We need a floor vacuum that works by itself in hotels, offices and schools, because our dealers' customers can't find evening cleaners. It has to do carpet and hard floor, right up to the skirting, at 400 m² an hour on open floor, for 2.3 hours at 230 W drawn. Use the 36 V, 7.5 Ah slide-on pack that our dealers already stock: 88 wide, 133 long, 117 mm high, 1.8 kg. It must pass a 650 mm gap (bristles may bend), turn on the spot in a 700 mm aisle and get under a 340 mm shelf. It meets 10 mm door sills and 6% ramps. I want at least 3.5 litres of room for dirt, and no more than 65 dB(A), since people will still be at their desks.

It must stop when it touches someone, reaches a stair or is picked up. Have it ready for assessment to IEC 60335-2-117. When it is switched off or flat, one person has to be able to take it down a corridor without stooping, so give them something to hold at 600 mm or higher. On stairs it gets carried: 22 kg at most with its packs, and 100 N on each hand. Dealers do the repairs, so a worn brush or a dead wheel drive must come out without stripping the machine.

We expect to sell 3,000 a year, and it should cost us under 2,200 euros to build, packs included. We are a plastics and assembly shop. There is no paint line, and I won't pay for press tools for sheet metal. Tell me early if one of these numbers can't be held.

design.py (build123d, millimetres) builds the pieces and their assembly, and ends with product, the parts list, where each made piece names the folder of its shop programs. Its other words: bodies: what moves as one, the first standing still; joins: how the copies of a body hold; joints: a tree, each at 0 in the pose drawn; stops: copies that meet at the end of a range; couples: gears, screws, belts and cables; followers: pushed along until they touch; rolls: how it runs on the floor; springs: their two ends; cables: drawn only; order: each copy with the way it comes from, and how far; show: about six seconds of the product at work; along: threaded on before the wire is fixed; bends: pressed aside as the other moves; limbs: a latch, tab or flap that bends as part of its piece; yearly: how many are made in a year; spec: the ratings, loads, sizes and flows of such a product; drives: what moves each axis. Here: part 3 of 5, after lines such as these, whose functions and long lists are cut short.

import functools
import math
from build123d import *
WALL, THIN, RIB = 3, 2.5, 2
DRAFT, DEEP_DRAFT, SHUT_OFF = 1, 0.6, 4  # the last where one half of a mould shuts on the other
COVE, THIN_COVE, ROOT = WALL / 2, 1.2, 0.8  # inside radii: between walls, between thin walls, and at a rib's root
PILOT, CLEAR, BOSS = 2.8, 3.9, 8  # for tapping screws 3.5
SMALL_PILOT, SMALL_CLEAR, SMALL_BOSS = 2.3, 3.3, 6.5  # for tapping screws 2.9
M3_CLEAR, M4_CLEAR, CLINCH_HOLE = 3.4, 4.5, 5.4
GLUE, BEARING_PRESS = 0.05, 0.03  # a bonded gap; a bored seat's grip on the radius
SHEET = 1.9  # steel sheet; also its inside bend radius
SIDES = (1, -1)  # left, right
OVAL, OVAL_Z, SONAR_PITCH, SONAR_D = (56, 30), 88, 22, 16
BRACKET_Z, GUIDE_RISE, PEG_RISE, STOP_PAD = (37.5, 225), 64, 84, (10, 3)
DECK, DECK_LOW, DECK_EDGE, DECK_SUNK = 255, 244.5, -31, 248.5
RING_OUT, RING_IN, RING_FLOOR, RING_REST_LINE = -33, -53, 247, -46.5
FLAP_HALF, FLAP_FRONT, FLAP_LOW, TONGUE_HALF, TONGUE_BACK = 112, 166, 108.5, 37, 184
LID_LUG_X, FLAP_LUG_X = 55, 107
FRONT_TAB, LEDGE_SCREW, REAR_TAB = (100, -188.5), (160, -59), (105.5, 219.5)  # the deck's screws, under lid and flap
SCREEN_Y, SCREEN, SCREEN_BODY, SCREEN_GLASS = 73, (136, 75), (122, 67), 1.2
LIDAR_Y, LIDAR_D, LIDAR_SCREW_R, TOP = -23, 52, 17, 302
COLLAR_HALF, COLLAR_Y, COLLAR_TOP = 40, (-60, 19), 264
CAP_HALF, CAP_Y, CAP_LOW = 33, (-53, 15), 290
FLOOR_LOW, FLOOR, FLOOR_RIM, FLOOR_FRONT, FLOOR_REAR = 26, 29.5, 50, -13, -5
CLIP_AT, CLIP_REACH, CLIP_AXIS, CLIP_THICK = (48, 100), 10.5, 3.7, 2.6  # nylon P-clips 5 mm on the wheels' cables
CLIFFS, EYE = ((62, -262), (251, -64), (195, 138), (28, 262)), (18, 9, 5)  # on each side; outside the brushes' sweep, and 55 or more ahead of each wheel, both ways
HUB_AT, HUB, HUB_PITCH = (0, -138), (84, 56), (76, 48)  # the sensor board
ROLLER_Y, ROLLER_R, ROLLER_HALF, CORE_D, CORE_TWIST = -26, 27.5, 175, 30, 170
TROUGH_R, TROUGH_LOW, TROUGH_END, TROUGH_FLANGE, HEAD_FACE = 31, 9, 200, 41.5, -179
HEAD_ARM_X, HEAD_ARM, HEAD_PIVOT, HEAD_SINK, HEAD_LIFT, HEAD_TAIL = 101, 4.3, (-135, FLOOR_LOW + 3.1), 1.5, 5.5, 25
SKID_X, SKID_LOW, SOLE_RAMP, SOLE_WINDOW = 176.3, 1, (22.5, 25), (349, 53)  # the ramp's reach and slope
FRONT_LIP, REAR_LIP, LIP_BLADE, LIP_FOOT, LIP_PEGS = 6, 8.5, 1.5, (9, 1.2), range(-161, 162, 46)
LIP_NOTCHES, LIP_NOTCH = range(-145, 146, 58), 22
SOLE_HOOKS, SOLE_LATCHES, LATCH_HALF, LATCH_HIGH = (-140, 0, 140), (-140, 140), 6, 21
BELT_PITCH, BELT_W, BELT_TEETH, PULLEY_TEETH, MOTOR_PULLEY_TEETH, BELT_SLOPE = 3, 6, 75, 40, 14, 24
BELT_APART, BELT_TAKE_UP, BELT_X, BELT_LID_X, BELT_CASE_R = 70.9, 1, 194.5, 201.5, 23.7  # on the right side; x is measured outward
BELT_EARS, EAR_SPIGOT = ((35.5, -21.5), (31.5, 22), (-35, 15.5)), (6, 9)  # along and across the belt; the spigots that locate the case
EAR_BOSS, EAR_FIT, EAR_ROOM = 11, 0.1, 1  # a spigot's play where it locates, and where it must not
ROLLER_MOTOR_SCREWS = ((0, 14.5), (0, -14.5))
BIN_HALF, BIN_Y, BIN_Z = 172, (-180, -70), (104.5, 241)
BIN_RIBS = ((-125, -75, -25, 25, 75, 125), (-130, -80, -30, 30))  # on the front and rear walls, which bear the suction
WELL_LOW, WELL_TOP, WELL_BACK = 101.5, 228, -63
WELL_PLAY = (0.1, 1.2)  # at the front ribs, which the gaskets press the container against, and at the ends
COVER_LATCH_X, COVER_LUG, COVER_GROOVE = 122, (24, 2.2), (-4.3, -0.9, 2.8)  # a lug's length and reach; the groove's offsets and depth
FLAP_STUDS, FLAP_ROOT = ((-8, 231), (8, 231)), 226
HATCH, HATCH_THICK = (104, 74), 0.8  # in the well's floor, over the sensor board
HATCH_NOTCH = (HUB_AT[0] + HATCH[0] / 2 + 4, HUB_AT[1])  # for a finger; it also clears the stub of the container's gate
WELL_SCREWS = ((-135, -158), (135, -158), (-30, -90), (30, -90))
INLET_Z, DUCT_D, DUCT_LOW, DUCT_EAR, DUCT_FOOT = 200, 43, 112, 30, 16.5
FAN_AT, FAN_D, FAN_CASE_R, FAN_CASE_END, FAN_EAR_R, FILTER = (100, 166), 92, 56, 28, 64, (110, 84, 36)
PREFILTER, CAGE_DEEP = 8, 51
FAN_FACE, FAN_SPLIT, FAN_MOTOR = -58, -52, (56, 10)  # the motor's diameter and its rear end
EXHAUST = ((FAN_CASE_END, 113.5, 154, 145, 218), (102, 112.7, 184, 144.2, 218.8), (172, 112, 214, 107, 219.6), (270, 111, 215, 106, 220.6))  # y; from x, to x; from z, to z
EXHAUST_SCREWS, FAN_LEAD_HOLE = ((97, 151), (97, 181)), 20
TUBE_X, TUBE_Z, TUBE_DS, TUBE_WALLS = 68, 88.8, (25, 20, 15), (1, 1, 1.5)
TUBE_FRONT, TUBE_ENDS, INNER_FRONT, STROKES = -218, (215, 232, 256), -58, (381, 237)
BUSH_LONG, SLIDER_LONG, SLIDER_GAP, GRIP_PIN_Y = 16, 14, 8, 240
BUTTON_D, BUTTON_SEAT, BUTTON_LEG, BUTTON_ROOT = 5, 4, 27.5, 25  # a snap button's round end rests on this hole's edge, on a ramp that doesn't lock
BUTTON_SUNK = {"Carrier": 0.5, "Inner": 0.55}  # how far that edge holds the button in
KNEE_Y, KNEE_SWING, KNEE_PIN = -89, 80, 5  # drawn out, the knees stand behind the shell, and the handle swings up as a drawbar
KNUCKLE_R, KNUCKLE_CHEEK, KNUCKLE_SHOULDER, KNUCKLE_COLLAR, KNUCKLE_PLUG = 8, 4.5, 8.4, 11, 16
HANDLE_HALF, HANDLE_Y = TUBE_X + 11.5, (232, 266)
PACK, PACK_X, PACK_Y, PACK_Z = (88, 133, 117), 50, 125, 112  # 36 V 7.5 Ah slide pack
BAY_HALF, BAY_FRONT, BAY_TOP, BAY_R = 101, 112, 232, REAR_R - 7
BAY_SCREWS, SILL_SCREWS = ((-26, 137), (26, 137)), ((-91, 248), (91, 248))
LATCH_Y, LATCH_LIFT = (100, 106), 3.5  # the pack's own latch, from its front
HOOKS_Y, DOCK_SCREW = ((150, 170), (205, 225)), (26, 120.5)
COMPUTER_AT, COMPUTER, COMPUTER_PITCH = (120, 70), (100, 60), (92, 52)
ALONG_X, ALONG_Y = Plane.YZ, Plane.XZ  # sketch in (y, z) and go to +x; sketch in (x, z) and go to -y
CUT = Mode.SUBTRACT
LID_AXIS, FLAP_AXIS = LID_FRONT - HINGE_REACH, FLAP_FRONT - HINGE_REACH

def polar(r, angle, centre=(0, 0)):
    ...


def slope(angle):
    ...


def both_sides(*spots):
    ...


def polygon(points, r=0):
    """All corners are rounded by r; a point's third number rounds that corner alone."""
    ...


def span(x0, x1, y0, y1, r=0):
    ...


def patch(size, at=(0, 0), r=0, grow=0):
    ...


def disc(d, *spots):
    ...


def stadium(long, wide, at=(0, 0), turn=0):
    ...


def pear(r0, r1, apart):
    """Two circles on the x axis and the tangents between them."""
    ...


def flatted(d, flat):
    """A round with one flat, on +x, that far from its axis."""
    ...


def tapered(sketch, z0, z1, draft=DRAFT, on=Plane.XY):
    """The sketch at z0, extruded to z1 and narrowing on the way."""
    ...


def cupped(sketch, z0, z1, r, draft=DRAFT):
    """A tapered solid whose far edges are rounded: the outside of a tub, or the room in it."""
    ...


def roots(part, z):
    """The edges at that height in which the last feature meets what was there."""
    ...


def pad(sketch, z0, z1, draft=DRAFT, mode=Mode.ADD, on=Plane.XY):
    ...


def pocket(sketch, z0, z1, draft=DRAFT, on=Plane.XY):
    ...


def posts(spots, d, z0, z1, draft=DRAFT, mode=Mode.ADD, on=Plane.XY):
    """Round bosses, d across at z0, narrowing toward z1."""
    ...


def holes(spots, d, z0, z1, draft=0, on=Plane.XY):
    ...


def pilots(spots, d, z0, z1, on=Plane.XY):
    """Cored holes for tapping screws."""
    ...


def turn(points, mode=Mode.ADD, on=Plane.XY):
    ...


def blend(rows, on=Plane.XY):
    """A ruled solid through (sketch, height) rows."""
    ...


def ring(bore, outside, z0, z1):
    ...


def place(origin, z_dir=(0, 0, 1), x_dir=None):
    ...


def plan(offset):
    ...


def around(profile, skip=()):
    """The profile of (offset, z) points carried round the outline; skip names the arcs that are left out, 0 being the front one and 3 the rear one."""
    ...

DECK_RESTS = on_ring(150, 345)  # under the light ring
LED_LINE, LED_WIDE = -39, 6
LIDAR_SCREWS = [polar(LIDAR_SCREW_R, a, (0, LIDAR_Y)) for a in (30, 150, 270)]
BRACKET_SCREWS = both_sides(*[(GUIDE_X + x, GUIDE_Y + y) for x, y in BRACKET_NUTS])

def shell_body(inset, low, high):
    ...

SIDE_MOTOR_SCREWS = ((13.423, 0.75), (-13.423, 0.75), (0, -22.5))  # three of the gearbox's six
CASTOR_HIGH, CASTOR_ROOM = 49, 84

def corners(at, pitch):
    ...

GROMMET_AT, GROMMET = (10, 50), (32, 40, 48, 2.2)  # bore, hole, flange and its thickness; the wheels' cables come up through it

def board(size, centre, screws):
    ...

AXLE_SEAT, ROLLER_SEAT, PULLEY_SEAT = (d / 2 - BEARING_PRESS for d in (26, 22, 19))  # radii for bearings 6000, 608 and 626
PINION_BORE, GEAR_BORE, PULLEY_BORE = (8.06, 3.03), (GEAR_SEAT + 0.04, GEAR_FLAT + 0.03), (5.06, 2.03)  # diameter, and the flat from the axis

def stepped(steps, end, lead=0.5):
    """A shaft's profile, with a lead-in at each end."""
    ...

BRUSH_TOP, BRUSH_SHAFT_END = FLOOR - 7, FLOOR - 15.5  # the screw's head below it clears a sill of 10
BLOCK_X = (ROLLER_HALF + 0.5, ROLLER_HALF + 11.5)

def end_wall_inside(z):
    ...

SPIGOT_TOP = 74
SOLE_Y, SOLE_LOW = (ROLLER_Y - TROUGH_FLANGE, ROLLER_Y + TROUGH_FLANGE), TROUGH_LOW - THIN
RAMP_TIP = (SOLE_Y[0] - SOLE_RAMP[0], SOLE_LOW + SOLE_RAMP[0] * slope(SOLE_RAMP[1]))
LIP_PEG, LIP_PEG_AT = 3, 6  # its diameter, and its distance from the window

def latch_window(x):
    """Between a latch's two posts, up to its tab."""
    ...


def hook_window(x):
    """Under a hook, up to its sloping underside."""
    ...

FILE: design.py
def make_sole():
    """It hooks over the housing's front flange and swings up until its two latches snap; pulling their tabs frees it, and with it the roller."""
    (y0, y1), low, top, (tip_y, tip_z), (long, wide) = SOLE_Y, SOLE_LOW, TROUGH_LOW, RAMP_TIP, SOLE_WINDOW
    x0, x1, back, hook = end_wall_inside(top) + 0.5, TROUGH_END, y1 + 0.2, top + THIN + 0.1
    side = [(tip_y, tip_z), (y0, low), (back + 1, low), (back + RIB, low + 1), (back + RIB, top), (y0 - 0.2, top), (tip_y, tip_z + 2.6)]
    with BuildPart() as sole:
        pad(polygon(side), x0, x1, 0, on=ALONG_X)  # the ramp in front lifts the head over sills
        pad(span(HEAD_FACE + 0.5, x0, y0, y1), low, top, 0)
        pad(span(x0, x1, back, back + RIB), top, top + THIN)
        for s in SIDES:
            pocket(span(s * HEAD_ARM_X - WALL, s * HEAD_ARM_X + WALL, tip_y - 1, y0), low, FLOOR_LOW, 0)
            add(blend([(patch((2.3, 76), (s * SKID_X, ROLLER_Y)), low), (patch((2, 30), (s * SKID_X, ROLLER_Y + 5)), SKID_LOW)]))  # the head rides on these skids; raised, their flats clear a sill of 10
        pocket(patch(SOLE_WINDOW, (0, ROLLER_Y)), low, top, 0)
        pocket(patch((long, wide + 2 * LIP_FOOT[0] + 0.4), (0, ROLLER_Y)), top - LIP_FOOT[1], top, 0)  # the housing's flange shuts the lips in here
        posts([(x, ROLLER_Y + s * (wide / 2 + LIP_PEG_AT)) for x in LIP_PEGS for s in SIDES], LIP_PEG, top - LIP_FOOT[1], top, 0)
        for x in (BLOCK_X[1] + 0.1, x1 - 2 * THIN - 0.2):  # one keeps the roller on its drive shaft, the other bears on the housing's end
            pad(span(x, x + THIN, ROLLER_Y - 24, ROLLER_Y + 24), low + 1, top + 9)
        for x in SOLE_HOOKS:
            pad(span(x - 7.5, x + 7.5, y0 - 0.2 - THIN, y0 - 0.2), top, hook + THIN)
            add(tapered(polygon([(y0 - 1, hook), (y0, hook), (y0 + 2.8, hook + 0.7), (y0 + 2.8, hook + THIN), (y0 - 1, hook + THIN)]), x - 6.8, x + 6.8, 0, ALONG_X))
            add(hook_window(x), mode=CUT)
        for x in SOLE_LATCHES:
            for s in SIDES:
                pad(span(x + s * LATCH_HALF, x + s * (LATCH_HALF + 5.5), back, back + RIB), top, LATCH_HIGH + WALL, DEEP_DRAFT)
            tab = [(back + 0.1, LATCH_HIGH + 0.1), (back + 11, LATCH_HIGH + 0.1), (back + 11, LATCH_HIGH + WALL), (back + 1.6, LATCH_HIGH + WALL), (back + 0.1, LATCH_HIGH + 0.7)]
            reach = span(x - LATCH_HALF - 1, x + LATCH_HALF + 1, back, back + 1.8) + span(x - LATCH_HALF, x + LATCH_HALF, back, back + 12)
            add(tapered(polygon(tab), x - 10, x + 10, 0, ALONG_X) & tapered(reach, top, FLOOR_LOW, 0))
            add(latch_window(x), mode=CUT)
    return sole.part


def sole_lip(deep, notches=()):
    """Its origin lies on the edge of the sole's window; the blade hangs through the window, free to fold."""
    half, (reach, thick) = SOLE_WINDOW[0] / 2 - 0.3, LIP_FOOT
    with BuildPart() as lip:
        pad(span(-half, half, -LIP_BLADE, reach), -thick, 0, 0)
        pad(span(-half, half, -LIP_BLADE, 0), -thick, -deep)
        for x in notches:
            pocket(polygon([(x + s * (LIP_NOTCH / 2 + k), z) for s, k, z in ((1, 2, -deep), (1, 0, -THIN), (-1, 0, -THIN), (-1, 2, -deep))]), -1, 3, 0, ALONG_Y)
        holes([(x, LIP_PEG_AT) for x in LIP_PEGS], LIP_PEG - 0.2, -thick, 0)
    return lip.part


def make_front_lip():
    return sole_lip(FRONT_LIP, LIP_NOTCHES)


def make_rear_lip():
    return sole_lip(REAR_LIP)


def belt_outline(inset=0):
    return pear(BELT_CASE_R - inset, BELT_CASE_R - 0.5 - inset, BELT_APART)


EAR_WEB = Rot(0, 0, math.degrees(math.atan2(BELT_EARS[2][1], BELT_EARS[2][0])))
SHAFT_BEARINGS = (-HEAD_FACE + 1.5, BELT_LID_X - 2)


def make_belt_case():
    face, floor, seat = -HEAD_FACE, WALL - HEAD_FACE, SHAFT_BEARINGS[0]
    with BuildPart() as case:
        pad(belt_outline(), BELT_LID_X, face, DEEP_DRAFT)
        add(cupped(belt_outline(2.2), BELT_LID_X, floor, THIN_COVE, DEEP_DRAFT), mode=CUT)
        posts(BELT_EARS, EAR_BOSS, BELT_LID_X, face, DEEP_DRAFT)
        pad(EAR_WEB * span(BELT_CASE_R - 1, 37, -1.5, 1.5), BELT_LID_X, face, DEEP_DRAFT)
        posts([(0, 0)], 27, floor - 1, seat + 7)
        fillet(roots(case, floor), THIN_COVE)
        turn([(0, face), (8.5, face), (8.5, seat), (ROLLER_SEAT, seat), (ROLLER_SEAT, seat + 6.5), (11.5, seat + 7), (0, seat + 7)], CUT)
        for d, (x, y) in zip((17.6, M4_CLEAR, M4_CLEAR), ((0, 0), *ROLLER_MOTOR_SCREWS)):  # the motor slides, to tension the belt
            pocket(stadium(d + 2 * BELT_TAKE_UP, d, (BELT_APART + x, y)), face, floor, 0)
        # the ear next to the roller locates the case, the far one is a slot that points at it and clocks the case, and the third is clear
        (far, third, near), (spigot, long) = BELT_EARS, EAR_SPIGOT
        toward = math.degrees(math.atan2(near[1] - far[1], near[0] - far[0]))
        for socket in (disc(spigot + EAR_FIT, near), stadium(spigot + EAR_ROOM, spigot + EAR_FIT, far, toward), disc(spigot + EAR_ROOM, third)):
            pocket(socket, face, face + long + 0.3, DEEP_DRAFT)
        holes(BELT_EARS, SMALL_CLEAR + 0.4, face, BELT_LID_X, DEEP_DRAFT)
    return case.part


def make_belt_cover():
    face, seat = BELT_LID_X, SHAFT_BEARINGS[1]
    with BuildPart() as cover:
        pad(belt_outline() + disc(EAR_BOSS, *BELT_EARS) + EAR_WEB * span(0, 37, -3, 3), face, face + THIN, 0)
        posts([(0, 0)], 24, face + 1, seat + 8.2)
        posts([(0, 0)], 24, face + 1, seat)
        turn([(0, seat), (10, seat), (PULLEY_SEAT, seat + 0.5), (PULLEY_SEAT, seat + 6), (7, seat + 6), (7, seat + 6.6), (0, seat + 6.6)], CUT)
        holes(BELT_EARS, SMALL_CLEAR, face, face + THIN)
    return cover.part


SHAFT_STEPS = ((12, ROLLER_HALF - 9), (8, SHAFT_BEARINGS[0]), (6, SHAFT_BEARINGS[1]))
SHAFT_END, SHAFT_TONGUE, SHAFT_FLAT, SHAFT_FLAT_FROM = SHAFT_BEARINGS[1] + 6, 8, 3.2, SHAFT_BEARINGS[0] + 7


def make_roller_shaft():
    with BuildPart() as shaft:
        turn([(0, SHAFT_STEPS[0][1]), *stepped(SHAFT_STEPS, SHAFT_END), (0, SHAFT_END)])
        for s in SIDES:
            pocket(span(s * SHAFT_TONGUE / 2, s * 10, -10, 10), 160, ROLLER_HALF + 0.5, 0)
        pocket(span(SHAFT_FLAT, 10, -10, 10), SHAFT_FLAT_FROM, SHAFT_BEARINGS[1], 0)
    return shaft.part


BELT_R = [n * BELT_PITCH / (2 * math.pi) for n in (PULLEY_TEETH, MOTOR_PULLEY_TEETH)]
BELT_LEAN = math.asin((BELT_R[0] - BELT_R[1]) / BELT_APART)
BELT_RUN, BELT_LAND, BELT_BACK = BELT_APART * math.cos(BELT_LEAN), 0.38, 0.8


def on_belt(s, h):
    """The point so far round the belt from the top of the large pulley, and h outside the pitch line."""
    (r1, r2), a = BELT_R, BELT_LEAN
    if s < BELT_RUN:
        return (r1 + h) * math.sin(a) + s * math.cos(a), (r1 + h) * math.cos(a) - s * math.sin(a)
    if (s := s - BELT_RUN) < r2 * (math.pi - 2 * a):
        return polar(r2 + h, math.degrees(math.pi / 2 - a - s / r2), (BELT_APART, 0))
    if (s := s - r2 * (math.pi - 2 * a)) < BELT_RUN:
        return BELT_APART + (r2 + h) * math.sin(a) - s * math.cos(a), -(r2 + h) * math.cos(a) - s * math.sin(a)
    return polar(r1 + h, math.degrees(a - math.pi / 2 - (s - BELT_RUN) / r1))


def make_belt():
    tooth = ((-1, 0), (-0.5, 1.05), (0.5, 1.05), (1, 0))
    with BuildPart() as belt:
        pad(pear(BELT_R[0] + BELT_BACK, BELT_R[1] + BELT_BACK, BELT_APART), BELT_X - BELT_W / 2, BELT_X + BELT_W / 2, 0)
        pocket(polygon([on_belt((k + 0.5) * BELT_PITCH + u, -BELT_LAND - deep) for k in range(BELT_TEETH) for u, deep in tooth]), BELT_X - 5, BELT_X + 5, 0)
    return belt.part


def pulley_outline(count, tooth, centre):
    """HTD 3M grooves, in step with that tooth of the belt."""
    r, (x, y) = count * BELT_PITCH / (2 * math.pi) - BELT_LAND, on_belt((tooth + 0.5) * BELT_PITCH, 0)
    first = math.degrees(math.atan2(y, x - centre))
    with BuildSketch() as outline:
        add(Rot(0, 0, first) * (disc(2 * r) - [Rot(0, 0, 360 * k / count) * stadium(3, 1.9, (r + 0.25, 0)) for k in range(count)]))
        fillet([tip for tip in outline.vertices() if math.hypot(tip.X, tip.Y) > r - 0.01], 0.15)
    return outline.sketch


PULLEY_FACE, MOTOR_PULLEY_FLANGE = (BELT_X - 3.9, BELT_X + 3.9), 17


def make_roller_pulley():
    z0, z1 = PULLEY_FACE
    with BuildPart() as pulley:
        pad(pulley_outline(PULLEY_TEETH, BELT_TEETH - 5, 0), z0, z1, 0)
        posts([(0, 0)], 2 * BELT_R[0] + 2.6, z0, z0 - 1.4, 0)
        posts([(0, 0)], 12, z0 - 1, SHAFT_FLAT_FROM, 0)
        posts([(0, 0)], 10, z1, SHAFT_BEARINGS[1] - 0.1)
        turn([(6.6, z1), (14.8, z1), (14.6, z0 + 1.2, COVE), (6.8, z0 + 1.2, COVE)], CUT)
        pocket(flatted(8.06, SHAFT_FLAT + 0.04), 180, 210, 0)
    return pulley.part


def motor_pulley_outline():
    return pulley_outline(MOTOR_PULLEY_TEETH, 26, BELT_APART)


def make_motor_pulley():
    z0, z1 = PULLEY_FACE
    with BuildPart() as pulley:
        pad(motor_pulley_outline(), z0 - 1, z1, 0)
        posts([(0, 0)], MOTOR_PULLEY_FLANGE, z1, z1 + 1.6, 0)
        pocket(flatted(*PULLEY_BORE), 180, 210, 0)  # the motor's 5 mm shaft
    return pulley.part


# ---------------------------------------------------------------- air path
def bin_outline(grow=0, back=None):
    with BuildSketch() as outline:
        add(span(-BIN_HALF - grow, BIN_HALF + grow, BIN_Y[0] - grow, BIN_Y[1] + grow if back is None else back))
        fillet(outline.vertices().group_by(Axis.Y)[0], 38 + grow)
        fillet(outline.vertices().group_by(Axis.Y)[-1], 10 + grow)
    return outline.sketch


FAN_EARS = [polar(FAN_EAR_R, a, FAN_AT) for a in (45, 135, 225, 315)]
WELL_GUIDES = [*both_sides((90, BIN_Y[0]), (BIN_HALF, -105)), (-130, BIN_Y[1]), (-50, BIN_Y[1])]  # ribs that the container slides down
DUCT_EARS = both_sides((DUCT_EAR, INLET_Z))
DECK_POSTS = (DECK_RESTS + both_sides(FRONT_TAB), DECK_LOW), (both_sides(LEDGE_SCREW, (COLLAR_HALF + 10, LEDGE_SCREW[1])), DECK_SUNK - WALL)


def well_wall(x, z):
    """The inside of the well's rear wall; its normal points into the well."""
    return Plane((x, WELL_BACK - WALL - (WELL_TOP - z) * slope(DEEP_DRAFT), z), x_dir=(1, 0, 0), z_dir=(0, -1, slope(DEEP_DRAFT)))


def make_inner_frame():
    """The container's well, with the ports of duct and fan in its rear wall and a shelf that carries the deck."""
    wall, (front, ends) = -WELL_BACK + 2, WELL_PLAY
    ribs = Sketch([patch((RIB, 20) if abs(x) < BIN_HALF else (20, RIB), (x, y)) for x, y in WELL_GUIDES]) - Pos(0, ends - front) * bin_outline(ends)
    grille = (disc(62) - patch((70, WALL))) & Sketch([patch((4, 70), (x, 0)) for x in range(-27, 28, 6)])  # it keeps fingers and debris from the impeller
    with BuildPart() as frame:
        pad(plan(-38) & span(-300, 300, -300, WELL_BACK + 9.5), WELL_TOP - WALL, WELL_TOP, 0)
        add(cupped(bin_outline(6, WELL_BACK), WELL_TOP, WELL_LOW, COVE + WALL, DEEP_DRAFT))
        fillet(roots(frame, WELL_TOP - WALL), COVE)
        posts(WELL_SCREWS, 16, WELL_LOW + 1, WELL_LOW - 3.5, 5)
        for spots, top in DECK_POSTS:
            posts(spots, BOSS + 0.2, WELL_TOP - 1, top)
        posts(FAN_EARS, BOSS + 0.3, wall, -FAN_SPLIT, on=ALONG_Y)
        posts(DUCT_EARS, BOSS, wall, DUCT_FOOT - ROLLER_Y, DEEP_DRAFT, on=ALONG_Y)
        turn([(FAN_CASE_R - THIN - 0.2, wall), (FAN_CASE_R + 0.2, wall), (FAN_CASE_R, -FAN_SPLIT), (FAN_CASE_R - THIN, -FAN_SPLIT)],
             on=ALONG_Y.shift_origin((FAN_AT[0], 0, FAN_AT[1])))
        fillet(frame.edges(Select.NEW), ROOT)
        add(cupped(bin_outline(3, WELL_BACK - WALL), WELL_TOP, BIN_Z[0], COVE, DEEP_DRAFT) & tapered(bin_outline(25) - ribs, WELL_TOP, WELL_LOW, DEEP_DRAFT), mode=CUT)
        holes(WELL_SCREWS, 10, BIN_Z[0], WELL_LOW - 0.5, 5)
        holes(WELL_SCREWS, CLEAR, 90, BIN_Z[0])
        for spots, top in DECK_POSTS:
            pilots(spots, PILOT, top, WELL_TOP)
        holes(BRACKET_SCREWS, M4_CLEAR, WELL_TOP - WALL, WELL_TOP)
        pocket(patch(HATCH, HUB_AT, 5, 0.3) + disc(14, HATCH_NOTCH), BIN_Z[0], BIN_Z[0] - HATCH_THICK - 0.1, 0)
        pocket(patch(HATCH, HUB_AT, 2, -4), BIN_Z[0], WELL_LOW, 0)
        for s in SIDES:
            pocket(span(s * (LID_LUG_X - 4), s * (LID_LUG_X + 4), LID_AXIS - 20, BIN_Y[0] - 6.5), WELL_TOP - WALL, WELL_TOP, 0)
        pocket(Pos(*FAN_AT) * grille, 55, 70, 0, ALONG_Y)
        holes([(0, INLET_Z)], DUCT_D - 4.4, 55, 70, on=ALONG_Y)
        pilots(FAN_EARS, PILOT, -FAN_SPLIT, -FAN_SPLIT + 11.5, on=ALONG_Y)
        pilots(DUCT_EARS, PILOT, DUCT_FOOT - ROLLER_Y, -WELL_BACK, on=ALONG_Y)
    return frame.part


def make_hatch():
    with BuildPart() as hatch:
        pad(patch(HATCH, r=5), 0, HATCH_THICK, 0)
    return hatch.part


def at_latches(long, near, far):
    """A patch at each of the cover's latches, between those distances from the container's wall."""
    return Sketch([span(x - long / 2, x + long / 2, y + way * near, y + way * far) for y, way in zip(BIN_Y, (-1, 1)) for x in (COVER_LATCH_X, -COVER_LATCH_X)])


def make_container():
    (low, top), ribs_top = BIN_Z, BIN_Z[1] - 10
    ribs = [patch((1.4, 30), (x, y)) for y, row in zip(BIN_Y, BIN_RIBS) for x in row]
    with BuildPart() as tub:
        pad(bin_outline(), top, low, DEEP_DRAFT)
        chamfer(tub.edges().group_by(Axis.Z)[0], 2)  # it leads past the gaskets
        pad(span(-BIN_HALF - 12, BIN_HALF + 12, -128, -82, 6) + at_latches(COVER_LUG[0], -1, COVER_LUG[1]), top - WALL, top, 0)  # finger lips, and lugs for the cover
        pocket(bin_outline(-WALL), top, ribs_top, DEEP_DRAFT)
        pocket(bin_outline(-WALL - (top - ribs_top) * slope(DEEP_DRAFT)) - ribs, ribs_top, low + WALL, DEEP_DRAFT)
        holes([(0, INLET_Z)], DUCT_D - 7, 65, 76, on=ALONG_Y)
        holes(FLAP_STUDS, 3, 65, 76, on=ALONG_Y)
        pocket(patch(FILTER, FAN_AT, 7, RIB + 0.1), 65, 76, 0, ALONG_Y)
    return tub.part


def latch_sides(x, y):
    """A latch narrows toward its tip, as does the steel that forms its barb."""
    return tapered(patch((COVER_LUG[0] - 6.5, 20), (x, y)), BIN_Z[1] + COVER_GROOVE[2] + WALL, BIN_Z[1] - 12, SHUT_OFF)


def latch_windows():
    """The steel that forms the barbs comes down through the cover here."""
    reach, rim, top = COVER_LUG[1], BIN_Z[1], BIN_Z[1] + COVER_GROOVE[2] + WALL
    pin = [(0.5, top), (0.5, rim), (reach - 1, rim - WALL - 0.1), (reach + 0.3, rim - WALL - 0.1), (reach + 0.4, top - WALL), (reach + 0.4, top)]
    return [tapered(polygon([(y + way * u, z) for u, z in pin]), x - 10, x + 10, 0, ALONG_X) & latch_sides(x, y) for x in (COVER_LATCH_X, -COVER_LATCH_X) for y, way in zip(BIN_Y, (-1, 1))]


def make_container_cover():
    """It lies on the container's rim with its seal squeezed by 30%, and four latches hold it there."""
    (inner, outer, deep), (long, reach), rim = COVER_GROOVE, COVER_LUG, BIN_Z[1]
    under, top, arm, catch = rim + deep, rim + deep + WALL, reach + 0.3, rim - WALL - 0.1
    latch = [(arm + 0.1, under), (arm + 1.9, under), (arm + 1.7, catch - 2), (arm + 1.6, catch - 7), (arm + 0.4, catch - 7), (reach - 0.8, catch - 0.6), (reach - 0.8, catch), (arm, catch)]
    with BuildPart() as cover:
        pad(bin_outline(0.5) + at_latches(long + 6, 0, arm + 1.9), top, under, 0)
        pad(bin_outline(0.5) - bin_outline(outer), under, rim, 0)
        pad(bin_outline(inner), under, rim - 4, 0.5)
        pocket(bin_outline(inner - RIB), rim - 4, under)
        for x in BIN_RIBS[0]:
            pad(span(x - 1, x + 1, BIN_Y[0] + 5, BIN_Y[1] - 5), under, rim - 8.5)
        add(latch_windows(), mode=CUT)
        for x in (COVER_LATCH_X, -COVER_LATCH_X):
            for y, way in zip(BIN_Y, (-1, 1)):
                add(tapered(polygon([(y + way * u, z) for u, z in latch]), x - 9, x + 9, 0, ALONG_X) & latch_sides(x, y))
    return cover.part


def make_cover_seal():
    inner, outer, deep = COVER_GROOVE
    with BuildPart() as seal:
        pad(bin_outline(outer + 0.1) - bin_outline(inner - 0.1), BIN_Z[1] + deep, BIN_Z[1] + deep - 4, 0)
    return seal.part


FLAP_Y, FLAP_THICK = -BIN_Y[1] + WALL + 0.1, 1.5


def make_inlet_flap():
    """It lies on the inside of the container's wall; the air stream lifts it, and it turns the stream downward."""
    with BuildPart() as flap:
        pad(disc(DUCT_D + 1, (0, INLET_Z)) + span(-13, 13, INLET_Z, FLAP_STUDS[0][1] + 4.5, 3), FLAP_Y, FLAP_Y + FLAP_THICK, 0, on=ALONG_Y)
        for x, z in FLAP_STUDS:
            head = FLAP_Y - WALL - 0.1
            turn([(0, FLAP_Y), (1.5, FLAP_Y), (1.5, head), (2, head), (1.2, head - 1.8), (0, head - 1.8)], on=ALONG_Y.shift_origin((x, 0, z)))
    return flap.part


def make_filter_cage():
    """Welded into the container's window, its open side flush with the wall. Air enters only by the slots in its upper half, and passes a foam mat before the pleats."""
    floor = CAGE_DEEP - RIB
    with BuildPart() as cage:
        pad(patch(FILTER, r=7, grow=RIB), 0, WALL, 0)
        pad(patch(FILTER, r=7, grow=RIB), WALL, CAGE_DEEP, DEEP_DRAFT)
        pad(patch(FILTER, r=9, grow=RIB + 3), WALL, WALL + RIB, 0)
        pocket(patch(FILTER, r=5), 0, floor, DEEP_DRAFT)
        for x in range(-45, 46, 15):  # the mat lies on these
            pad(patch((1.6, FILTER[1] - 6), (x, 0)), floor, FILTER[2] + PREFILTER)
        pocket(Sketch([stadium(36, 3, (x + 2.5, 20), 90) for x in range(-50, 50, 5)]), floor, CAGE_DEEP, 0)
    return cage.part


def make_prefilter():
    """Open-cell foam; it is washed and put back."""
    with BuildPart() as mat:
        pad(patch(FILTER, r=5), 0, PREFILTER, 0)
    return mat.part


FILTER_RIM = (2.2, -6)  # outside and inside, from the cage's mouth, which squeezes it by a quarter


def make_filter():
    """The pleated pack, 0.19 m2; the dirty side is +z."""
    (w, h), deep, pleats = (size + 2 * FILTER_RIM[1] for size in FILTER[:2]), FILTER[2], 45
    zigzag = [(k * w / pleats / 2 - w / 2, 1 + (deep - 7) * (k % 2)) for k in range(2 * pleats + 1)]
    with BuildPart() as pack:
        pad(polygon(zigzag + [(x, z + 5) for x, z in zigzag[::-1]]), -h / 2, h / 2, 0, on=ALONG_Y)
    return pack.part


def make_filter_rim():
    with BuildPart() as rim:
        pad(patch(FILTER, r=7, grow=FILTER_RIM[0]) - patch(FILTER, grow=FILTER_RIM[1]), 0, FILTER[2], 0)
    return rim.part


GASKET, INLET_GASKET, FILTER_GASKET = 6, (DUCT_D - 8, DUCT_D + 15), (6, -7)


def make_inlet_gasket():
    return ring(*INLET_GASKET, 0, GASKET)


def make_filter_gasket():
    with BuildPart() as gasket:
        pad(patch(FILTER, r=10, grow=FILTER_GASKET[0]) - patch(FILTER, r=4, grow=FILTER_GASKET[1]), 0, GASKET, 0)
    return gasket.part


def make_duct():
    """Built about its upright axis, at the robot's heights."""
    r, top, mouth = DUCT_D / 2, INLET_Z + 21, ROLLER_Y - WELL_BACK + WALL + 0.4
    with BuildPart() as duct:
        turn([(0, DUCT_LOW), (r - 1.2, DUCT_LOW), (r, DUCT_LOW + 3), (r, top), (0, top + 2)])
        posts([(0, INLET_Z)], DUCT_D - 4, 0, mouth, DEEP_DRAFT, on=ALONG_Y)
        pad(stadium(2 * DUCT_EAR + 12, 12, (0, INLET_Z)), -1.5, 1.5, 0, on=ALONG_Y)
        posts(DUCT_EARS, 11.6, 1, DUCT_FOOT, on=ALONG_Y)
        holes(DUCT_EARS, 7.8, -1.5, DUCT_FOOT - WALL, DRAFT, ALONG_Y)
        holes([(0, 0)], DUCT_D - 4, DUCT_LOW, top - RIB, 0.5)
        holes([(0, INLET_Z)], DUCT_D - 9, mouth, 0, DEEP_DRAFT, ALONG_Y)
        holes(DUCT_EARS, CLEAR, 0, DUCT_FOOT, on=ALONG_Y)
    return duct.part


BELLOWS_R, BELLOWS_WALL, CUFF, FOLDS = DUCT_D / 2 - 0.6, 1.8, 10, 3
TIES = (SPIGOT_TOP - 6.5, DUCT_LOW + 5.5)


def bellows_line(out):
    """Its inside, so far outward; the upper cuff ends in a funnel that finds the duct."""
    r, low, high = BELLOWS_R + out, SPIGOT_TOP + 1, DUCT_LOW - 1
    return [(r, SPIGOT_TOP - CUFF), *[(r + 4.5 * (k % 2), low + (high - low) * k / (2 * FOLDS)) for k in range(2 * FOLDS + 1)], (r, DUCT_LOW + CUFF), (r + 3, DUCT_LOW + CUFF + 5)]


def make_bellows():
    """From the head's spigot up to the duct, at the robot's heights."""
    with BuildPart() as bellows:
        turn(bellows_line(0) + bellows_line(BELLOWS_WALL)[::-1])
    return bellows.part


FAN_PLACE = place((FAN_AT[0], 0, FAN_AT[1]), (0, 1, 0), (1, 0, 0))  # the fan's z is the robot's y


def exhaust_window():
    """In the fan chamber's end wall and the exhaust duct's, about the robot's x and z."""
    _, x0, x1, z0, z1 = EXHAUST[0]
    return (disc(101, FAN_AT) - disc(75, FAN_AT)) & span(x0 + WALL, x1, z0 + WALL, z1)


def exhaust_flange():
    (x, low), (_, high) = EXHAUST_SCREWS
    return span(x - 11, EXHAUST[0][1] + 9, low - 5, high + 5, 4)


def exhaust_body(inset):
    return blend([(span(x0 + inset, x1 - inset, z0 + inset, z1 - inset, 8 - inset), -y - inset * (y == FAN_CASE_END)) for y, x0, x1, z0, z1 in EXHAUST], ALONG_Y)


def make_exhaust_duct():
    """It leads the fan's air to the left louvres; those on the right air the boards."""
    with BuildPart() as duct:
        add(exhaust_body(0) - exhaust_body(RIB))
        add(shell_body(WALL + 0.6, 90, 230), mode=Mode.INTERSECT)
        pad(exhaust_flange() - disc(FAN_LEAD_HOLE, FAN_AT), -FAN_CASE_END, -FAN_CASE_END - RIB, 0, on=ALONG_Y)
        pocket(exhaust_window(), -FAN_CASE_END, -FAN_CASE_END - RIB, 0, ALONG_Y)
        holes(EXHAUST_SCREWS, SMALL_CLEAR, -FAN_CASE_END, -FAN_CASE_END - RIB, on=ALONG_Y)
    return duct.part


def make_fan_chamber():
    r, end, seat = FAN_CASE_R, FAN_CASE_END, FAN_MOTOR[0] / 2 + 6
    with BuildPart() as chamber:
        turn([(r, FAN_SPLIT), (r - 0.85, end - 3), (r - 4, end), (FAN_LEAD_HOLE / 2, end), (FAN_LEAD_HOLE / 2, end - THIN), (seat - 0.2, end - THIN), (seat, end - 20),
              (seat + RIB, end - 20), (seat + RIB + 0.2, end - THIN),
              (r - 5, end - THIN), (r - THIN - 0.85, end - 4), (r - THIN, FAN_SPLIT)])
        for a in (45, 135, 225, 315):
            pad(Rot(0, 0, a) * ((stadium(30, 11, (FAN_EAR_R - 9.5, 0)) - disc(2 * r - 2))), FAN_SPLIT, FAN_SPLIT + WALL, 0)
            holes([polar(FAN_EAR_R, a)], CLEAR, FAN_SPLIT, FAN_SPLIT + WALL)
        outlet = FAN_PLACE.inverse() * ALONG_Y.location
        add(outlet * tapered(exhaust_window(), -end, THIN - end, 0), mode=CUT)
        posts(EXHAUST_SCREWS, SMALL_BOSS + 0.5, 1 - end, 10.5 - end, on=outlet)
        pilots(EXHAUST_SCREWS, SMALL_PILOT, -end, 8.5 - end, on=outlet)
    return chamber.part


def make_front_fan_mount():
    with BuildPart() as mount:
        turn([(31, WELL_BACK - 2.2), (40, WELL_BACK - 2.2), (42, FAN_FACE - 4), (FAN_CASE_R - THIN + 0.7, FAN_FACE - 4),
              (FAN_CASE_R - THIN + 0.7, FAN_SPLIT + 4), (FAN_D / 2 + 2, FAN_SPLIT + 4),
              (FAN_D / 2 - 1, FAN_SPLIT + 2), (FAN_D / 2 - 1, FAN_FACE), (31, FAN_FACE)])
    return mount.part


def make_rear_fan_mount():
    r, end = FAN_MOTOR[0] / 2, FAN_MOTOR[1]
    with BuildPart() as mount:
        turn([(r - 0.7, end - 10), (r + 6.6, end - 10), (r + 6.6, FAN_CASE_END - THIN), (r - 2.5, FAN_CASE_END - THIN), (r - 3, end), (r - 0.7, end)])
    return mount.part


LINER = (109, 5.5, 44)  # outside, wall, long


def make_silencer():
    return ring(LINER[0] - 2 * LINER[1], LINER[0], 0, LINER[2])


# ---------------------------------------------------------------- handle and packs
TUBES = {"Outer": (0, TUBE_FRONT, TUBE_ENDS[0]), "Carrier": (1, TUBE_FRONT, KNEE_Y - KNUCKLE_COLLAR),
         "Middle": (1, KNEE_Y + KNUCKLE_COLLAR, TUBE_ENDS[1]), "Inner": (2, INNER_FRONT, TUBE_ENDS[2])}  # size, from y, to y


def tube_sizes(name):
    """Bore, outside and length."""
    size, start, end = TUBES[name]
    return TUBE_DS[size] - 2 * TUBE_WALLS[size], TUBE_DS[size], end - start


def slider_starts(stage):
    """The rear slider meets the bush at the end of the stroke; the snap button stands between the two."""
    rear = TUBE_ENDS[stage] - BUSH_LONG - STROKES[stage] - SLIDER_LONG
    return rear - SLIDER_GAP - SLIDER_LONG, rear


BUTTONS_Y = [slider_starts(stage)[1] - SLIDER_GAP / 2 for stage in (0, 1)]


def button_holes(name):
    """Diameter, and distance from the tube's front end. A button catches in the tube round it at both ends of its stroke."""
    stage, start = ("Middle", "Inner").count(name), TUBES[name][1]
    return [(BUTTON_SEAT, BUTTONS_Y[stage] + k * STROKES[stage] - start) for k in (0, 1)] if name in ("Outer", "Middle") else [(BUTTON_D + 1, BUTTONS_Y[stage] - start)]


def handle_tube(name):
    bore, outside, long = tube_sizes(name)
    with BuildPart() as tube:
        add(ring(bore, outside, 0, long))
        for d, z in button_holes(name):
            holes([(0, z)], d, 0, outside, on=ALONG_Y)
        if name == "Inner":
            holes([(0, GRIP_PIN_Y - INNER_FRONT)], 3, -10, 10, on=ALONG_Y)
    return tube.part


def make_outer_tube():
    return handle_tube("Outer")


def make_carrier_tube():
    return handle_tube("Carrier")


def make_middle_tube():
    return handle_tube("Middle")


def make_inner_tube():
    return handle_tube("Inner")


KNUCKLE_CORE = (6.5, KNUCKLE_COLLAR + 0.4)  # its hollow's radius and floor


def make_knuckle():
    """Half of a knee, about the rivet. Two make a knee: straight, each one's heel meets the other's shoulder; swung up, the shoulders meet."""
    r, plug, end = TUBE_DS[1] / 2, tube_sizes("Middle")[0] / 2 - GLUE, KNUCKLE_COLLAR + KNUCKLE_PLUG
    cheek = disc(2 * KNUCKLE_R) + span(-KNUCKLE_SHOULDER - 1, 0, -KNUCKLE_R, KNUCKLE_R) + span(0, KNUCKLE_SHOULDER - 0.1, -KNUCKLE_R, -2)
    with BuildPart() as knuckle:
        turn([(0, KNUCKLE_SHOULDER - 0.2), (r, KNUCKLE_SHOULDER), (r, KNUCKLE_COLLAR), (plug, KNUCKLE_COLLAR), (plug, end - 0.5), (plug - 0.5, end),
              (KNUCKLE_CORE[0] + 0.3, end),
              KNUCKLE_CORE, (0, KNUCKLE_CORE[1])], on=ALONG_Y)
        pad(cheek, 0.1, KNUCKLE_CHEEK, on=ALONG_X)
        holes([(0, 0)], KNEE_PIN + 0.1, 0, KNUCKLE_CHEEK, on=ALONG_X)
    return knuckle.part


def sleeve_sizes(stage, bush):
    """Bore, outside and length of a bush, bonded in that stage's tube, or of a slider, bonded on the tube that runs in it."""
    bore, outside = TUBE_DS[stage + 1], TUBE_DS[stage] - 2 * TUBE_WALLS[stage]
    return (bore + 0.3, outside - 0.1, BUSH_LONG) if bush else (bore + 0.1, outside - 0.3, SLIDER_LONG)


def sleeve(stage, bush):
    bore, outside, long = sleeve_sizes(stage, bush)
    return ring(bore, outside, 0, long)


def make_large_bush():
    return sleeve(0, True)


def make_small_bush():
    return sleeve(1, True)


def make_large_slider():
    return sleeve(0, False)


def make_small_slider():
    return sleeve(1, False)


def make_handle_grip(drilled=True):
    """Its z is the robot's y."""
    (y0, y1), sockets = HANDLE_Y, both_sides((TUBE_X, 0))
    with BuildPart() as grip:
        pad(stadium(2 * HANDLE_HALF, 23), y1 - 18, y1)
        fillet(grip.edges().group_by(Axis.Z)[-1], 5)
        add(cupped(stadium(2 * HANDLE_HALF - 5, 18), y1 - 18, y1 - THIN, 5 - THIN), mode=CUT)
        for x in (-36, -12, 12, 36):
            pad(patch((2.2, 20), (x, 0)), y1 - 2.2, y1 - 17)
            fillet(grip.edges(Select.NEW).filter_by(lambda edge: edge.center().Z > y1 - 16.9), ROOT)
        posts(sockets, 20.6, y1 - 2.4, y0, 0.5)
        holes(sockets, TUBE_DS[2] + 0.7, y0, TUBE_ENDS[2], 0.5)
        holes(sockets, TUBE_DS[2] - 1, y0, y1 - THIN, 0.5)
        if drilled:
            holes(both_sides((TUBE_X, GRIP_PIN_Y)), 3, -15, 15, on=ALONG_Y)
    return grip.part


RAIL = (28, 24, 3, 6.5)  # the pack's foot and neck, half width; the foot's height and the neck's top
DOCK_SCREWS = both_sides(*[(PACK_X + s * DOCK_SCREW[0], DOCK_SCREW[1]) for s in SIDES])


def hook_windows():
    """The steel that forms the hooks' undersides comes up through the floor here."""
    return [tapered(span(x + s * (RAIL[1] - 1), x + s * (RAIL[0] + 1.4), y0 - 1.8, y1 + 1.8), WELL_LOW, PACK_Z + RAIL[2] + 0.3, SHUT_OFF)
            for x in (PACK_X, -PACK_X) for s in SIDES for y0, y1 in HOOKS_Y]


def lead_windows():
    """The docks' leads leave here."""
    return [tapered(span(x - 15.5, x + 15.5, BAY_FRONT - 4, BAY_FRONT + 6.5), WELL_LOW, PACK_Z + 20, SHUT_OFF) for x in (PACK_X, -PACK_X)]


def bay_end():
    """The bay ends short of the flap, and its side walls lean in from it."""
    return tapered(disc(2 * BAY_R), WELL_LOW, BAY_TOP, SHUT_OFF)

def make_battery_bay():
    floor = WELL_LOW + WALL
    with BuildPart() as bay:
        add(cupped(span(-BAY_HALF, BAY_HALF, BAY_FRONT, 320, 7), BAY_TOP, WELL_LOW, COVE + WALL, DEEP_DRAFT))
        add(cupped(span(WALL - BAY_HALF, BAY_HALF - WALL, BAY_FRONT + WALL, 330, 7 - WALL), BAY_TOP, floor, COVE, DEEP_DRAFT), mode=CUT)
        add(bay_end(), mode=Mode.INTERSECT)
        pad(span(-1.2, 1.2, BAY_FRONT + 2.5, 235), floor - 1, floor + 30)
        fillet(bay.edges(Select.NEW).filter_by(lambda edge: edge.length > 2), ROOT)
        for x, y in both_sides(REAR_TAB):  # the deck is screwed to these
            pad(patch((7, 6), (x - math.copysign(3.5, x), y)), BAY_TOP, BAY_TOP - 6)
            for end in (DECK_LOW, BAY_TOP - 6):
                posts([(x, y)], BOSS + 0.4, BAY_TOP, end)
        for s in SIDES:  # the deck's rib rests on these
            pad(span(s * 80, s * 93, BAY_FRONT, BAY_FRONT + WALL), BAY_TOP, DECK_LOW + 1)
        for x in (PACK_X, -PACK_X):
            rails = [tapered(patch((THIN, 108), (x + s * 16, 183)), floor - 1, PACK_Z) for s in SIDES]
            hooks = [tapered(span(x + s * (RAIL[1] + 0.3), x + s * (RAIL[0] + 4.2), y0, y1), floor - 1, PACK_Z + RAIL[3] - 0.3) for s in SIDES for y0, y1 in HOOKS_Y]
            catch = tapered(patch((32, WALL), (x, PACK_Y + LATCH_Y[1] + 1.7)), floor - 1, PACK_Z - 0.2)  # the pack's latch drops in before this
            add([*rails, *hooks, catch])
            fillet(roots(bay, floor), ROOT)
        add(hook_windows() + lead_windows(), mode=CUT)
        posts(DOCK_SCREWS, SMALL_BOSS, floor - 1, PACK_Z)
        pilots(DOCK_SCREWS, SMALL_PILOT, PACK_Z, WELL_LOW + 2)
        holes(BAY_SCREWS + SILL_SCREWS, CLEAR, WELL_LOW, floor)
        pilots(both_sides(REAR_TAB), PILOT, DECK_LOW, BAY_TOP - 3.5)
    return bay.part


# ---------------------------------------------------------------- standard parts
def cross_recess(top, wide):
    for a in (0, 90):
        pocket(Rot(0, 0, a) * patch((wide, wide / 4.5)), top, top - wide / 2.6, 0)


@functools.cache
def tapping(d, long):
    r, head, high = d / 2, 0.945 * d, 0.83 * d
    with BuildPart() as screw:
        turn([(0, -long), (0.1 * d, -long), (r, 0.8 * d - long), (r, 0), (head, 0), (head, 0.55 * high), (0.68 * head, high), (0, high)])
        cross_recess(high, d)
    return screw.part


@functools.cache
def button(d, long):
    r, head, high = d / 2, 0.95 * d, 0.55 * d
    with BuildPart() as screw:
        turn([(0, -long), (0.38 * d, -long), (r, 0.12 * d - long), (r, 0), (head, 0), (head, 0.15 * high), (0.9 * head, 0.42 * high), (0.45 * head, high), (0, high)])
        pocket(polygon([polar(0.37 * d, a) for a in range(0, 360, 60)]), high, high - 0.35 * d, 0)
    return screw.part


def dowel(d, long):
    with BuildPart() as pin:
        turn([(0, 0), *stepped([(d, 0)], long, d / 10), (0, long)])
    return pin.part


def make_spring_pin():
    with BuildPart() as pin:
        turn([(0.9, 0), *stepped([(3, 0)], 20, 0.3), (0.9, 20)])
        pocket(span(-0.18, 0.18, -2, 0), 0, 20, 0)
    return pin.part


BEARINGS = {"6000": (10, 26, 8), "608": (8, 22, 7), "626": (6, 19, 6)}


def inner_ring(size):
    bore, outside, wide = BEARINGS[size]
    return ring(bore, bore + 0.32 * (outside - bore), 0, wide)


def outer_ring(size):
    bore, outside, wide = BEARINGS[size]
    with BuildPart() as race:
        add(ring(bore + 0.36 * (outside - bore), outside, 0, wide))
        chamfer(race.edges().filter_by(GeomType.CIRCLE).group_by(SortBy.RADIUS)[-1], 0.3)
    return race.part


def make_magnet():
    with BuildPart() as magnet:
        posts([(0, 0)], 6, 0, 3, 0)
    return magnet.part


def make_lock_nut():
    with BuildPart() as nut:
        pad(polygon([polar(7.5, a) for a in range(0, 360, 60)]), 0, 6.8, 0)
        turn([(0, 0), (6.5, 0), (7.6, 0.8), (7.6, 6), (6.1, 6.8), (5.2, 9.2), (0, 9.2)], Mode.INTERSECT)
        turn([(0, 6.8), (6.1, 6.8), (5.2, 9.2), (0, 9.2)])
        holes([(0, 0)], 8, 0, 10)
    return nut.part


def make_clinch_nut():
    with BuildPart() as nut:
        turn([(2, -0.9), (CLINCH_HOLE / 2, -0.9), (CLINCH_HOLE / 2, 0), (3.95, 0), (3.95, 2), (2, 2)])
    return nut.part


def make_rivet():
    r, grip, head = KNEE_PIN / 2, 2 * KNUCKLE_CHEEK, ((4.37, 0), (3.6, 1.5), (2.1, 2.6), (0, 3))
    with BuildPart() as rivet:
        turn([(r, 0), *head, *[(x, -grip - z) for x, z in head[::-1]], (r, -grip)])
    return rivet.part


def make_grommet():
    bore, hole, flange, thick = GROMMET
    with BuildPart() as grommet:
        add(ring(bore, flange, -thick - 0.05, SHEET + thick + 0.05))
        fillet(grommet.edges().filter_by(GeomType.CIRCLE), 0.8)
        add(ring(hole, flange + 1, -0.05, SHEET + 0.05), mode=CUT)
    return grommet.part


def make_cable_clip():
    """Drawn shut; the cable runs along y."""
    band = disc(2 * CLIP_AXIS, (0, CLIP_AXIS)) + span(0, CLIP_REACH + 5, 0, CLIP_THICK) - disc(5, (0, CLIP_AXIS)) - span(0, 20, 1.2, 1.4)
    with BuildPart() as clip:
        pad(band, -5, 5, 0, on=ALONG_Y)
        holes([(CLIP_REACH, 0)], 4.4, 0, CLIP_THICK)
    return clip.part


def make_circlip():
    with BuildPart() as clip:
        pad((disc(12.5, (0, 0.36)) + (span(-4.2, 4.2, -9, -3) & disc(16.2))) - disc(9.6) - span(-1.2, 1.2, -10, 0), 0, 1, 0)
        holes(both_sides((2.7, -6)), 1.5, 0, 1)
    return clip.part


def make_stop_pad():
    d, high = STOP_PAD
    with BuildPart() as foot:
        turn([(0, 0), (d / 2, 0), (d / 2 - 0.8, -high), (0, -high)])
    return foot.part


def make_cable_tie():
    """Drawn shut round the bellows' cuff, its head on +x."""
    r, wide, thick = BELLOWS_R + BELLOWS_WALL - 0.2, 3.6, 1.2
    with BuildPart() as tie:
        pad(disc(2 * (r + thick)) - disc(2 * r), -wide / 2, wide / 2, 0)
        pad(span(r + 0.4, r + 6.8, -2.3, 2.3, 1), -3.1, 3.1, 0)
    return tie.part


def snap_button(name, moving):
    """The V spring in that tube, along z, or its leg with the button, which rests in a hole of the next tube and leaves it under a firm push or pull."""
    (bore, outside, _), wide, thick, flat = tube_sizes(name), 6, 0.5, BUTTON_D / 2 + 2
    seat, sunk = math.sqrt(bore ** 2 - wide ** 2) / 2, BUTTON_SUNK[name]
    legs = lambda t: [(s * y, z) for s, out in zip(SIDES, (seat, seat - sunk)) for y, z in ((out - t, -flat), (out - t, flat), (2.6 - t, BUTTON_LEG - t))[::s]]
    with BuildPart() as clip:
        pad(polygon(legs(0) + legs(thick)[::-1]), -wide / 2, wide / 2, 0, on=ALONG_X)
        posts([(0, 0)], BUTTON_D, seat - sunk - thick, outside / 2 + 2.5 - sunk, 0, on=ALONG_Y)
        fillet(clip.edges().sort_by(Axis.Y)[0], 2)
        pad(span(-wide, wide, -outside, 0), -2 * flat, BUTTON_ROOT, 0, Mode.INTERSECT if moving else CUT)
    return clip.part


def shaft(d, flat, z0, z1, flat_from):
    with BuildPart() as part:
        turn([(0, z0), (d / 2, z0), (d / 2, z1 - 0.4), (d / 2 - 0.4, z1), (0, z1)])
        pocket(span(flat, d, -d, d), flat_from, z1, 0)
    return part.part


DRIVE_GEARBOX, DRIVE_CAN, DRIVE_ENCODER = 39.5, 57, 14
DRIVE_HOLES = [polar(14, a) for a in (45, 135, 225, 315)]


def make_drive_gearbox():
    with BuildPart() as box:
        turn([(0, -DRIVE_GEARBOX), (17.6, -DRIVE_GEARBOX), (18, 0.4 - DRIVE_GEARBOX), (18, -0.4), (17.6, 0), (11, 0), (11, 2.5), (4.1, 2.5), (4.1, -7), (0, -7)])
        for z in (-8, 2 - DRIVE_GEARBOX):
            add(ring(35.2, 37, z, z + 0.5), mode=CUT)
        holes(DRIVE_HOLES, 3, 0, -7)
    return box.part


def make_drive_motor():
    end = -DRIVE_GEARBOX - DRIVE_CAN
    with BuildPart() as motor:
        turn([(0, -DRIVE_GEARBOX), (17.9, -DRIVE_GEARBOX), (17.9, end + 1), (16.9, end), (16.1, end), (16.1, end - DRIVE_ENCODER), (0, end - DRIVE_ENCODER)])
        pad(patch((15, 5)), end - DRIVE_ENCODER, end - DRIVE_ENCODER - 4.5, 0)  # six-way plug
        pocket(patch((13, 3.6)), end - DRIVE_ENCODER - 1, end - DRIVE_ENCODER - 5, 0)
    return motor.part


def make_drive_shaft():
    return shaft(8, 3, -7, 20, 5)


SIDE_MOTOR_LONG = 52.8


def make_side_motor():
    with BuildPart() as motor:
        turn([(0, 0), (18.5, 0), (18.5, -22), (17.25, -22), (17.25, 2 - SIDE_MOTOR_LONG), (15.25, -SIDE_MOTOR_LONG), (5, -SIDE_MOTOR_LONG),
              (5, -SIDE_MOTOR_LONG - 2.5), (0, -SIDE_MOTOR_LONG - 2.5)], on=Plane((0, -7, 0)))
        posts([(0, 0)], 12, 0, 6, 0)
        holes([(0, 0)], 6.06, 6, -6)
        holes(SIDE_MOTOR_SCREWS, 3, 0, -3)
        pad(Sketch([patch((0.5, 3), (s * 11, -7)) for s in SIDES]), -SIDE_MOTOR_LONG, -SIDE_MOTOR_LONG - 6, 0)  # terminals
    return motor.part


def make_side_shaft():
    end = FLOOR - BRUSH_SHAFT_END
    with BuildPart() as part:
        add(shaft(6, 2.5, -5.9, end, FLOOR - BRUSH_TOP))
        holes([(0, 0)], 3, end, end - 8)
    return part.part


ROLLER_MOTOR_LONG, ROLLER_SOCKET = 60, (0, -14)


def make_roller_motor():
    end = -ROLLER_MOTOR_LONG
    with BuildPart() as motor:
        turn([(0, -6), (2.53, -6), (2.53, 4.5), (8.75, 4.5), (8.75, 0), (20, 0), (21, -1), (21, end + 1), (20, end), (8, end), (8, end - 3), (0, end - 3)])
        holes(ROLLER_MOTOR_SCREWS, 4, 0, -6)
        pocket(Sketch([patch((4, 12), (s * 21, 0)) for s in SIDES]), end + 8, end + 16, 0)  # vents
        pad(patch((9, 7), ROLLER_SOCKET), end, end - 9, 0)  # two-way socket
        pocket(patch((7.4, 5.4), ROLLER_SOCKET), end - 2, end - 9, 0)
    return motor.part


def make_roller_motor_shaft():
    return shaft(5, 2, -5.9, 21, 9)


def make_blower():
    """Inlet in the face, diffuser outlets in the back of the drum, and the brushless motor with its driver behind."""
    r, (d, end), back = FAN_D / 2, FAN_MOTOR, FAN_FACE + 32
    with BuildPart() as blower:
        turn([(17, FAN_FACE), (r - 2, FAN_FACE), (r, FAN_FACE + 2), (r, back), (d / 2, back), (d / 2, end), (0, end), (0, back + 8), (2.55, back + 8),
              (2.55, back - 8), (d / 2, back - 8), (d / 2, back - 2),
              (r - 1.5, back - 2), (r - 1.5, FAN_FACE + 3), (r - 3, FAN_FACE + 1.5), (17, FAN_FACE + 1.5)])
        holes([polar(36, a) for a in range(0, 360, 30)], 12, back - 3, back)
    return blower.part


def make_impeller():
    with BuildPart() as wheel:
        turn([(0, FAN_FACE + 8), (3, FAN_FACE + 8), (7, FAN_FACE + 15), (39, FAN_FACE + 15), (39, FAN_FACE + 16), (2.5, FAN_FACE + 16),
              (2.5, FAN_FACE + 39.9), (0, FAN_FACE + 39.9)])
        pad(Sketch([Rot(0, 0, a) * stadium(29, 1, (25, 0), 35) for a in range(0, 360, 40)]), FAN_FACE + 15, FAN_FACE + 3, 0)
    return wheel.part


LIDAR_SPLIT = 272


def make_lidar_base():
    r = LIDAR_D / 2
    with BuildPart() as base:
        turn([(0, DECK), (r, DECK), (r, LIDAR_SPLIT - 1), (r - 1, LIDAR_SPLIT), (6.05, LIDAR_SPLIT), (6.05, LIDAR_SPLIT - 8), (0, LIDAR_SPLIT - 8)])
        holes([(x, y - LIDAR_Y) for x, y in LIDAR_SCREWS], 3, DECK, DECK + 6)
    return base.part


def make_lidar_head():
    r, low, top = LIDAR_D / 2, LIDAR_SPLIT + 0.5, CAP_LOW + 3
    with BuildPart() as head:
        turn([(0, LIDAR_SPLIT - 7.9), (6, LIDAR_SPLIT - 7.9), (6, low), (r - 0.5, low), (r - 0.5, low + 9), (r - 2, low + 10), (r - 2, low + 12),
              (r - 3.5, low + 13), (r - 3.5, top - 1), (r - 4.5, top), (0, top)])
        holes(both_sides((6, low + 4.5)), 6.5, r - 4, r, on=ALONG_Y)  # laser and receiver
    return head.part


def make_display():
    with BuildPart() as display:
        pad(patch(SCREEN, r=1), 0, -SCREEN_GLASS, 0)
        pad(patch(SCREEN_BODY, r=1), -SCREEN_GLASS, -6, 0)
        pad(patch((20, 5)), -6, -8, 0)  # socket
    return display.part


def make_sonar():
    with BuildPart() as sonar:
        posts(both_sides((SONAR_PITCH / 2, 0)), SONAR_D, -7.5, -2.5, 0)
        for x, y in both_sides((SONAR_PITCH / 2, 0)):
            turn([(5.5, -1), (5.5, -2.9), (6.3, -2.9), (6.3, -1)], CUT, Plane((x, y, 0)))
        pad(patch((46, 22), r=6), -7.5, -9.1, 0)
        pad(patch((12, 6)), -9.1, -13, 0)  # socket
    return sonar.part


def make_range_sensor():
    """It looks along -z."""
    with BuildPart() as sensor:
        pad(patch(EYE), 0, 3, 0)
        pad(patch((10, 6)), 3, EYE[2], 0)  # socket
        holes(both_sides((2.5, 0)), 2.4, 0, 0.5)
    return sensor.part


def make_led_strip():
    with BuildPart() as strip:
        add(around([(LED_LINE + s * LED_WIDE / 2, RING_FLOOR + h) for s, h in ((1, 0), (1, 1.8), (-1, 1.8), (-1, 0))]))
        pocket(span(-FLAP_HALF - 8, FLAP_HALF + 8, 100, 300), 240, 260, 0)
    return strip.part


def make_computer():
    with BuildPart() as module:
        add(board(COMPUTER, COMPUTER_AT, corners(COMPUTER_AT, COMPUTER_PITCH)))
        pad(patch((56, 44), (6, 0)), 1.6, 8, 0)  # heat sink
        pad(Sketch([patch((1.6, 44), (x, 0)) for x in range(-21, 34, 6)]), 8, 22, 0)
        pad(Sketch([patch((8, 11), (-42, y)) for y in (-13, 0, 13)] + [patch((6, 30), (43, 0))]), 1.6, 9, 0)  # sockets
    return module.part


def make_antenna():
    with BuildPart() as antenna:
        pad(patch((70, 16), r=1), 0, 0.8, 0)
    return antenna.part


def make_reed_switch():
    with BuildPart() as reed:
        pad(patch((16, 5), r=1), 0, 3.5, 0)
    return reed.part


BLADES, BLADE_Z = (-12, -4, 4, 12), 14


def make_pack():
    """It slides on toward -y; its origin lies under the middle of its front."""
    (w, long, high), (foot, neck, foot_high, neck_top) = PACK, RAIL
    with BuildPart() as pack:
        pad(span(-w / 2, w / 2, 0, long, 9), neck_top, high, 0)
        chamfer(pack.edges().group_by(Axis.Z)[-1], 4)
        pad(span(-neck, neck, 0, long - 10), foot_high, neck_top, 0)
        pad(span(-foot, foot, 0, long - 10), 0, foot_high, 0)
        pocket(Sketch([span(x - 0.55, x + 0.55, 0, 14) for x in BLADES]), BLADE_Z - 5.2, BLADE_Z + 5.2, 0)
        pocket(patch((44, 22), (0, 84), 3), -long, 1 - long, 0, ALONG_Y)  # its display
        pocket(patch((56, 20), (0, 34), 6), -long, 12 - long, 0, ALONG_Y)  # finger hold
        pocket(span(LATCH_Y[0] - 0.2, LATCH_Y[1] + 0.2, 0, 40) + span(LATCH_Y[0] - 0.2, long - 11, 35.8, 40.2 + LATCH_LIFT), -10.2, 10.2, 0, ALONG_X)
    return pack.part


def make_pack_latch():
    """A finger in the hold lifts it."""
    (front, back), tip = LATCH_Y, PACK[1] - 2
    with BuildPart() as latch:
        pad(polygon([(front, 0), (back - 1.5, -3), (back, -3), (back, 36), (tip, 36), (tip, 40), (front, 40)]), -10, 10, 0, on=ALONG_X)
    return latch.part


def make_dock():
    """About the pack's origin."""
    back = DOCK_SCREW[1] - PACK_Y
    with BuildPart() as dock:
        pad(span(-18, 18, 2 * back + 1.5, 0), 0, BLADE_Z + 7, 0)
        pad(span(-DOCK_SCREW[0] - 4, DOCK_SCREW[0] + 4, 2 * back + 0.5, -0.5), 0, THIN, 0)
        pad(Sketch([span(x - 0.4, x + 0.4, 0, 13) for x in BLADES]), BLADE_Z - 5, BLADE_Z + 5, 0)
        holes(both_sides((DOCK_SCREW[0], back)), SMALL_CLEAR, 0, THIN)
    return dock.part


CASTOR_TRAIL, CASTOR_AXLE = 16, 20 - CASTOR_HIGH


def make_castor_stem():
    with BuildPart() as stem:
        turn([(0, 15), (3, 15), (4, 14), (4, 0), (3.5, 0), (3.5, -21), (0, -21)])
        pad(polygon([polar(7.4, a) for a in range(0, 360, 60)]), 0, -3, 0)
    return stem.part


def make_castor_hood():
    axle = (CASTOR_TRAIL, CASTOR_AXLE)
    with BuildPart() as hood:
        pad(disc(46, axle) & Pos(*axle) * Rot(0, 0, 35) * span(-30, 30, 0, 30), -19.5, 19.5, 0, on=ALONG_Y)
        posts([(0, 0)], 17, -3.2, -23.2, 0)
        posts([axle], 24, -7, 7, 0, on=ALONG_Y)
        for s in SIDES:
            holes([axle], 42, s * 7, s * 20, on=ALONG_Y)
        posts([axle], 6, -16, 16, 0, on=ALONG_Y)
        holes([(0, 0)], 7.2, 0, -21.2)
    return hood.part
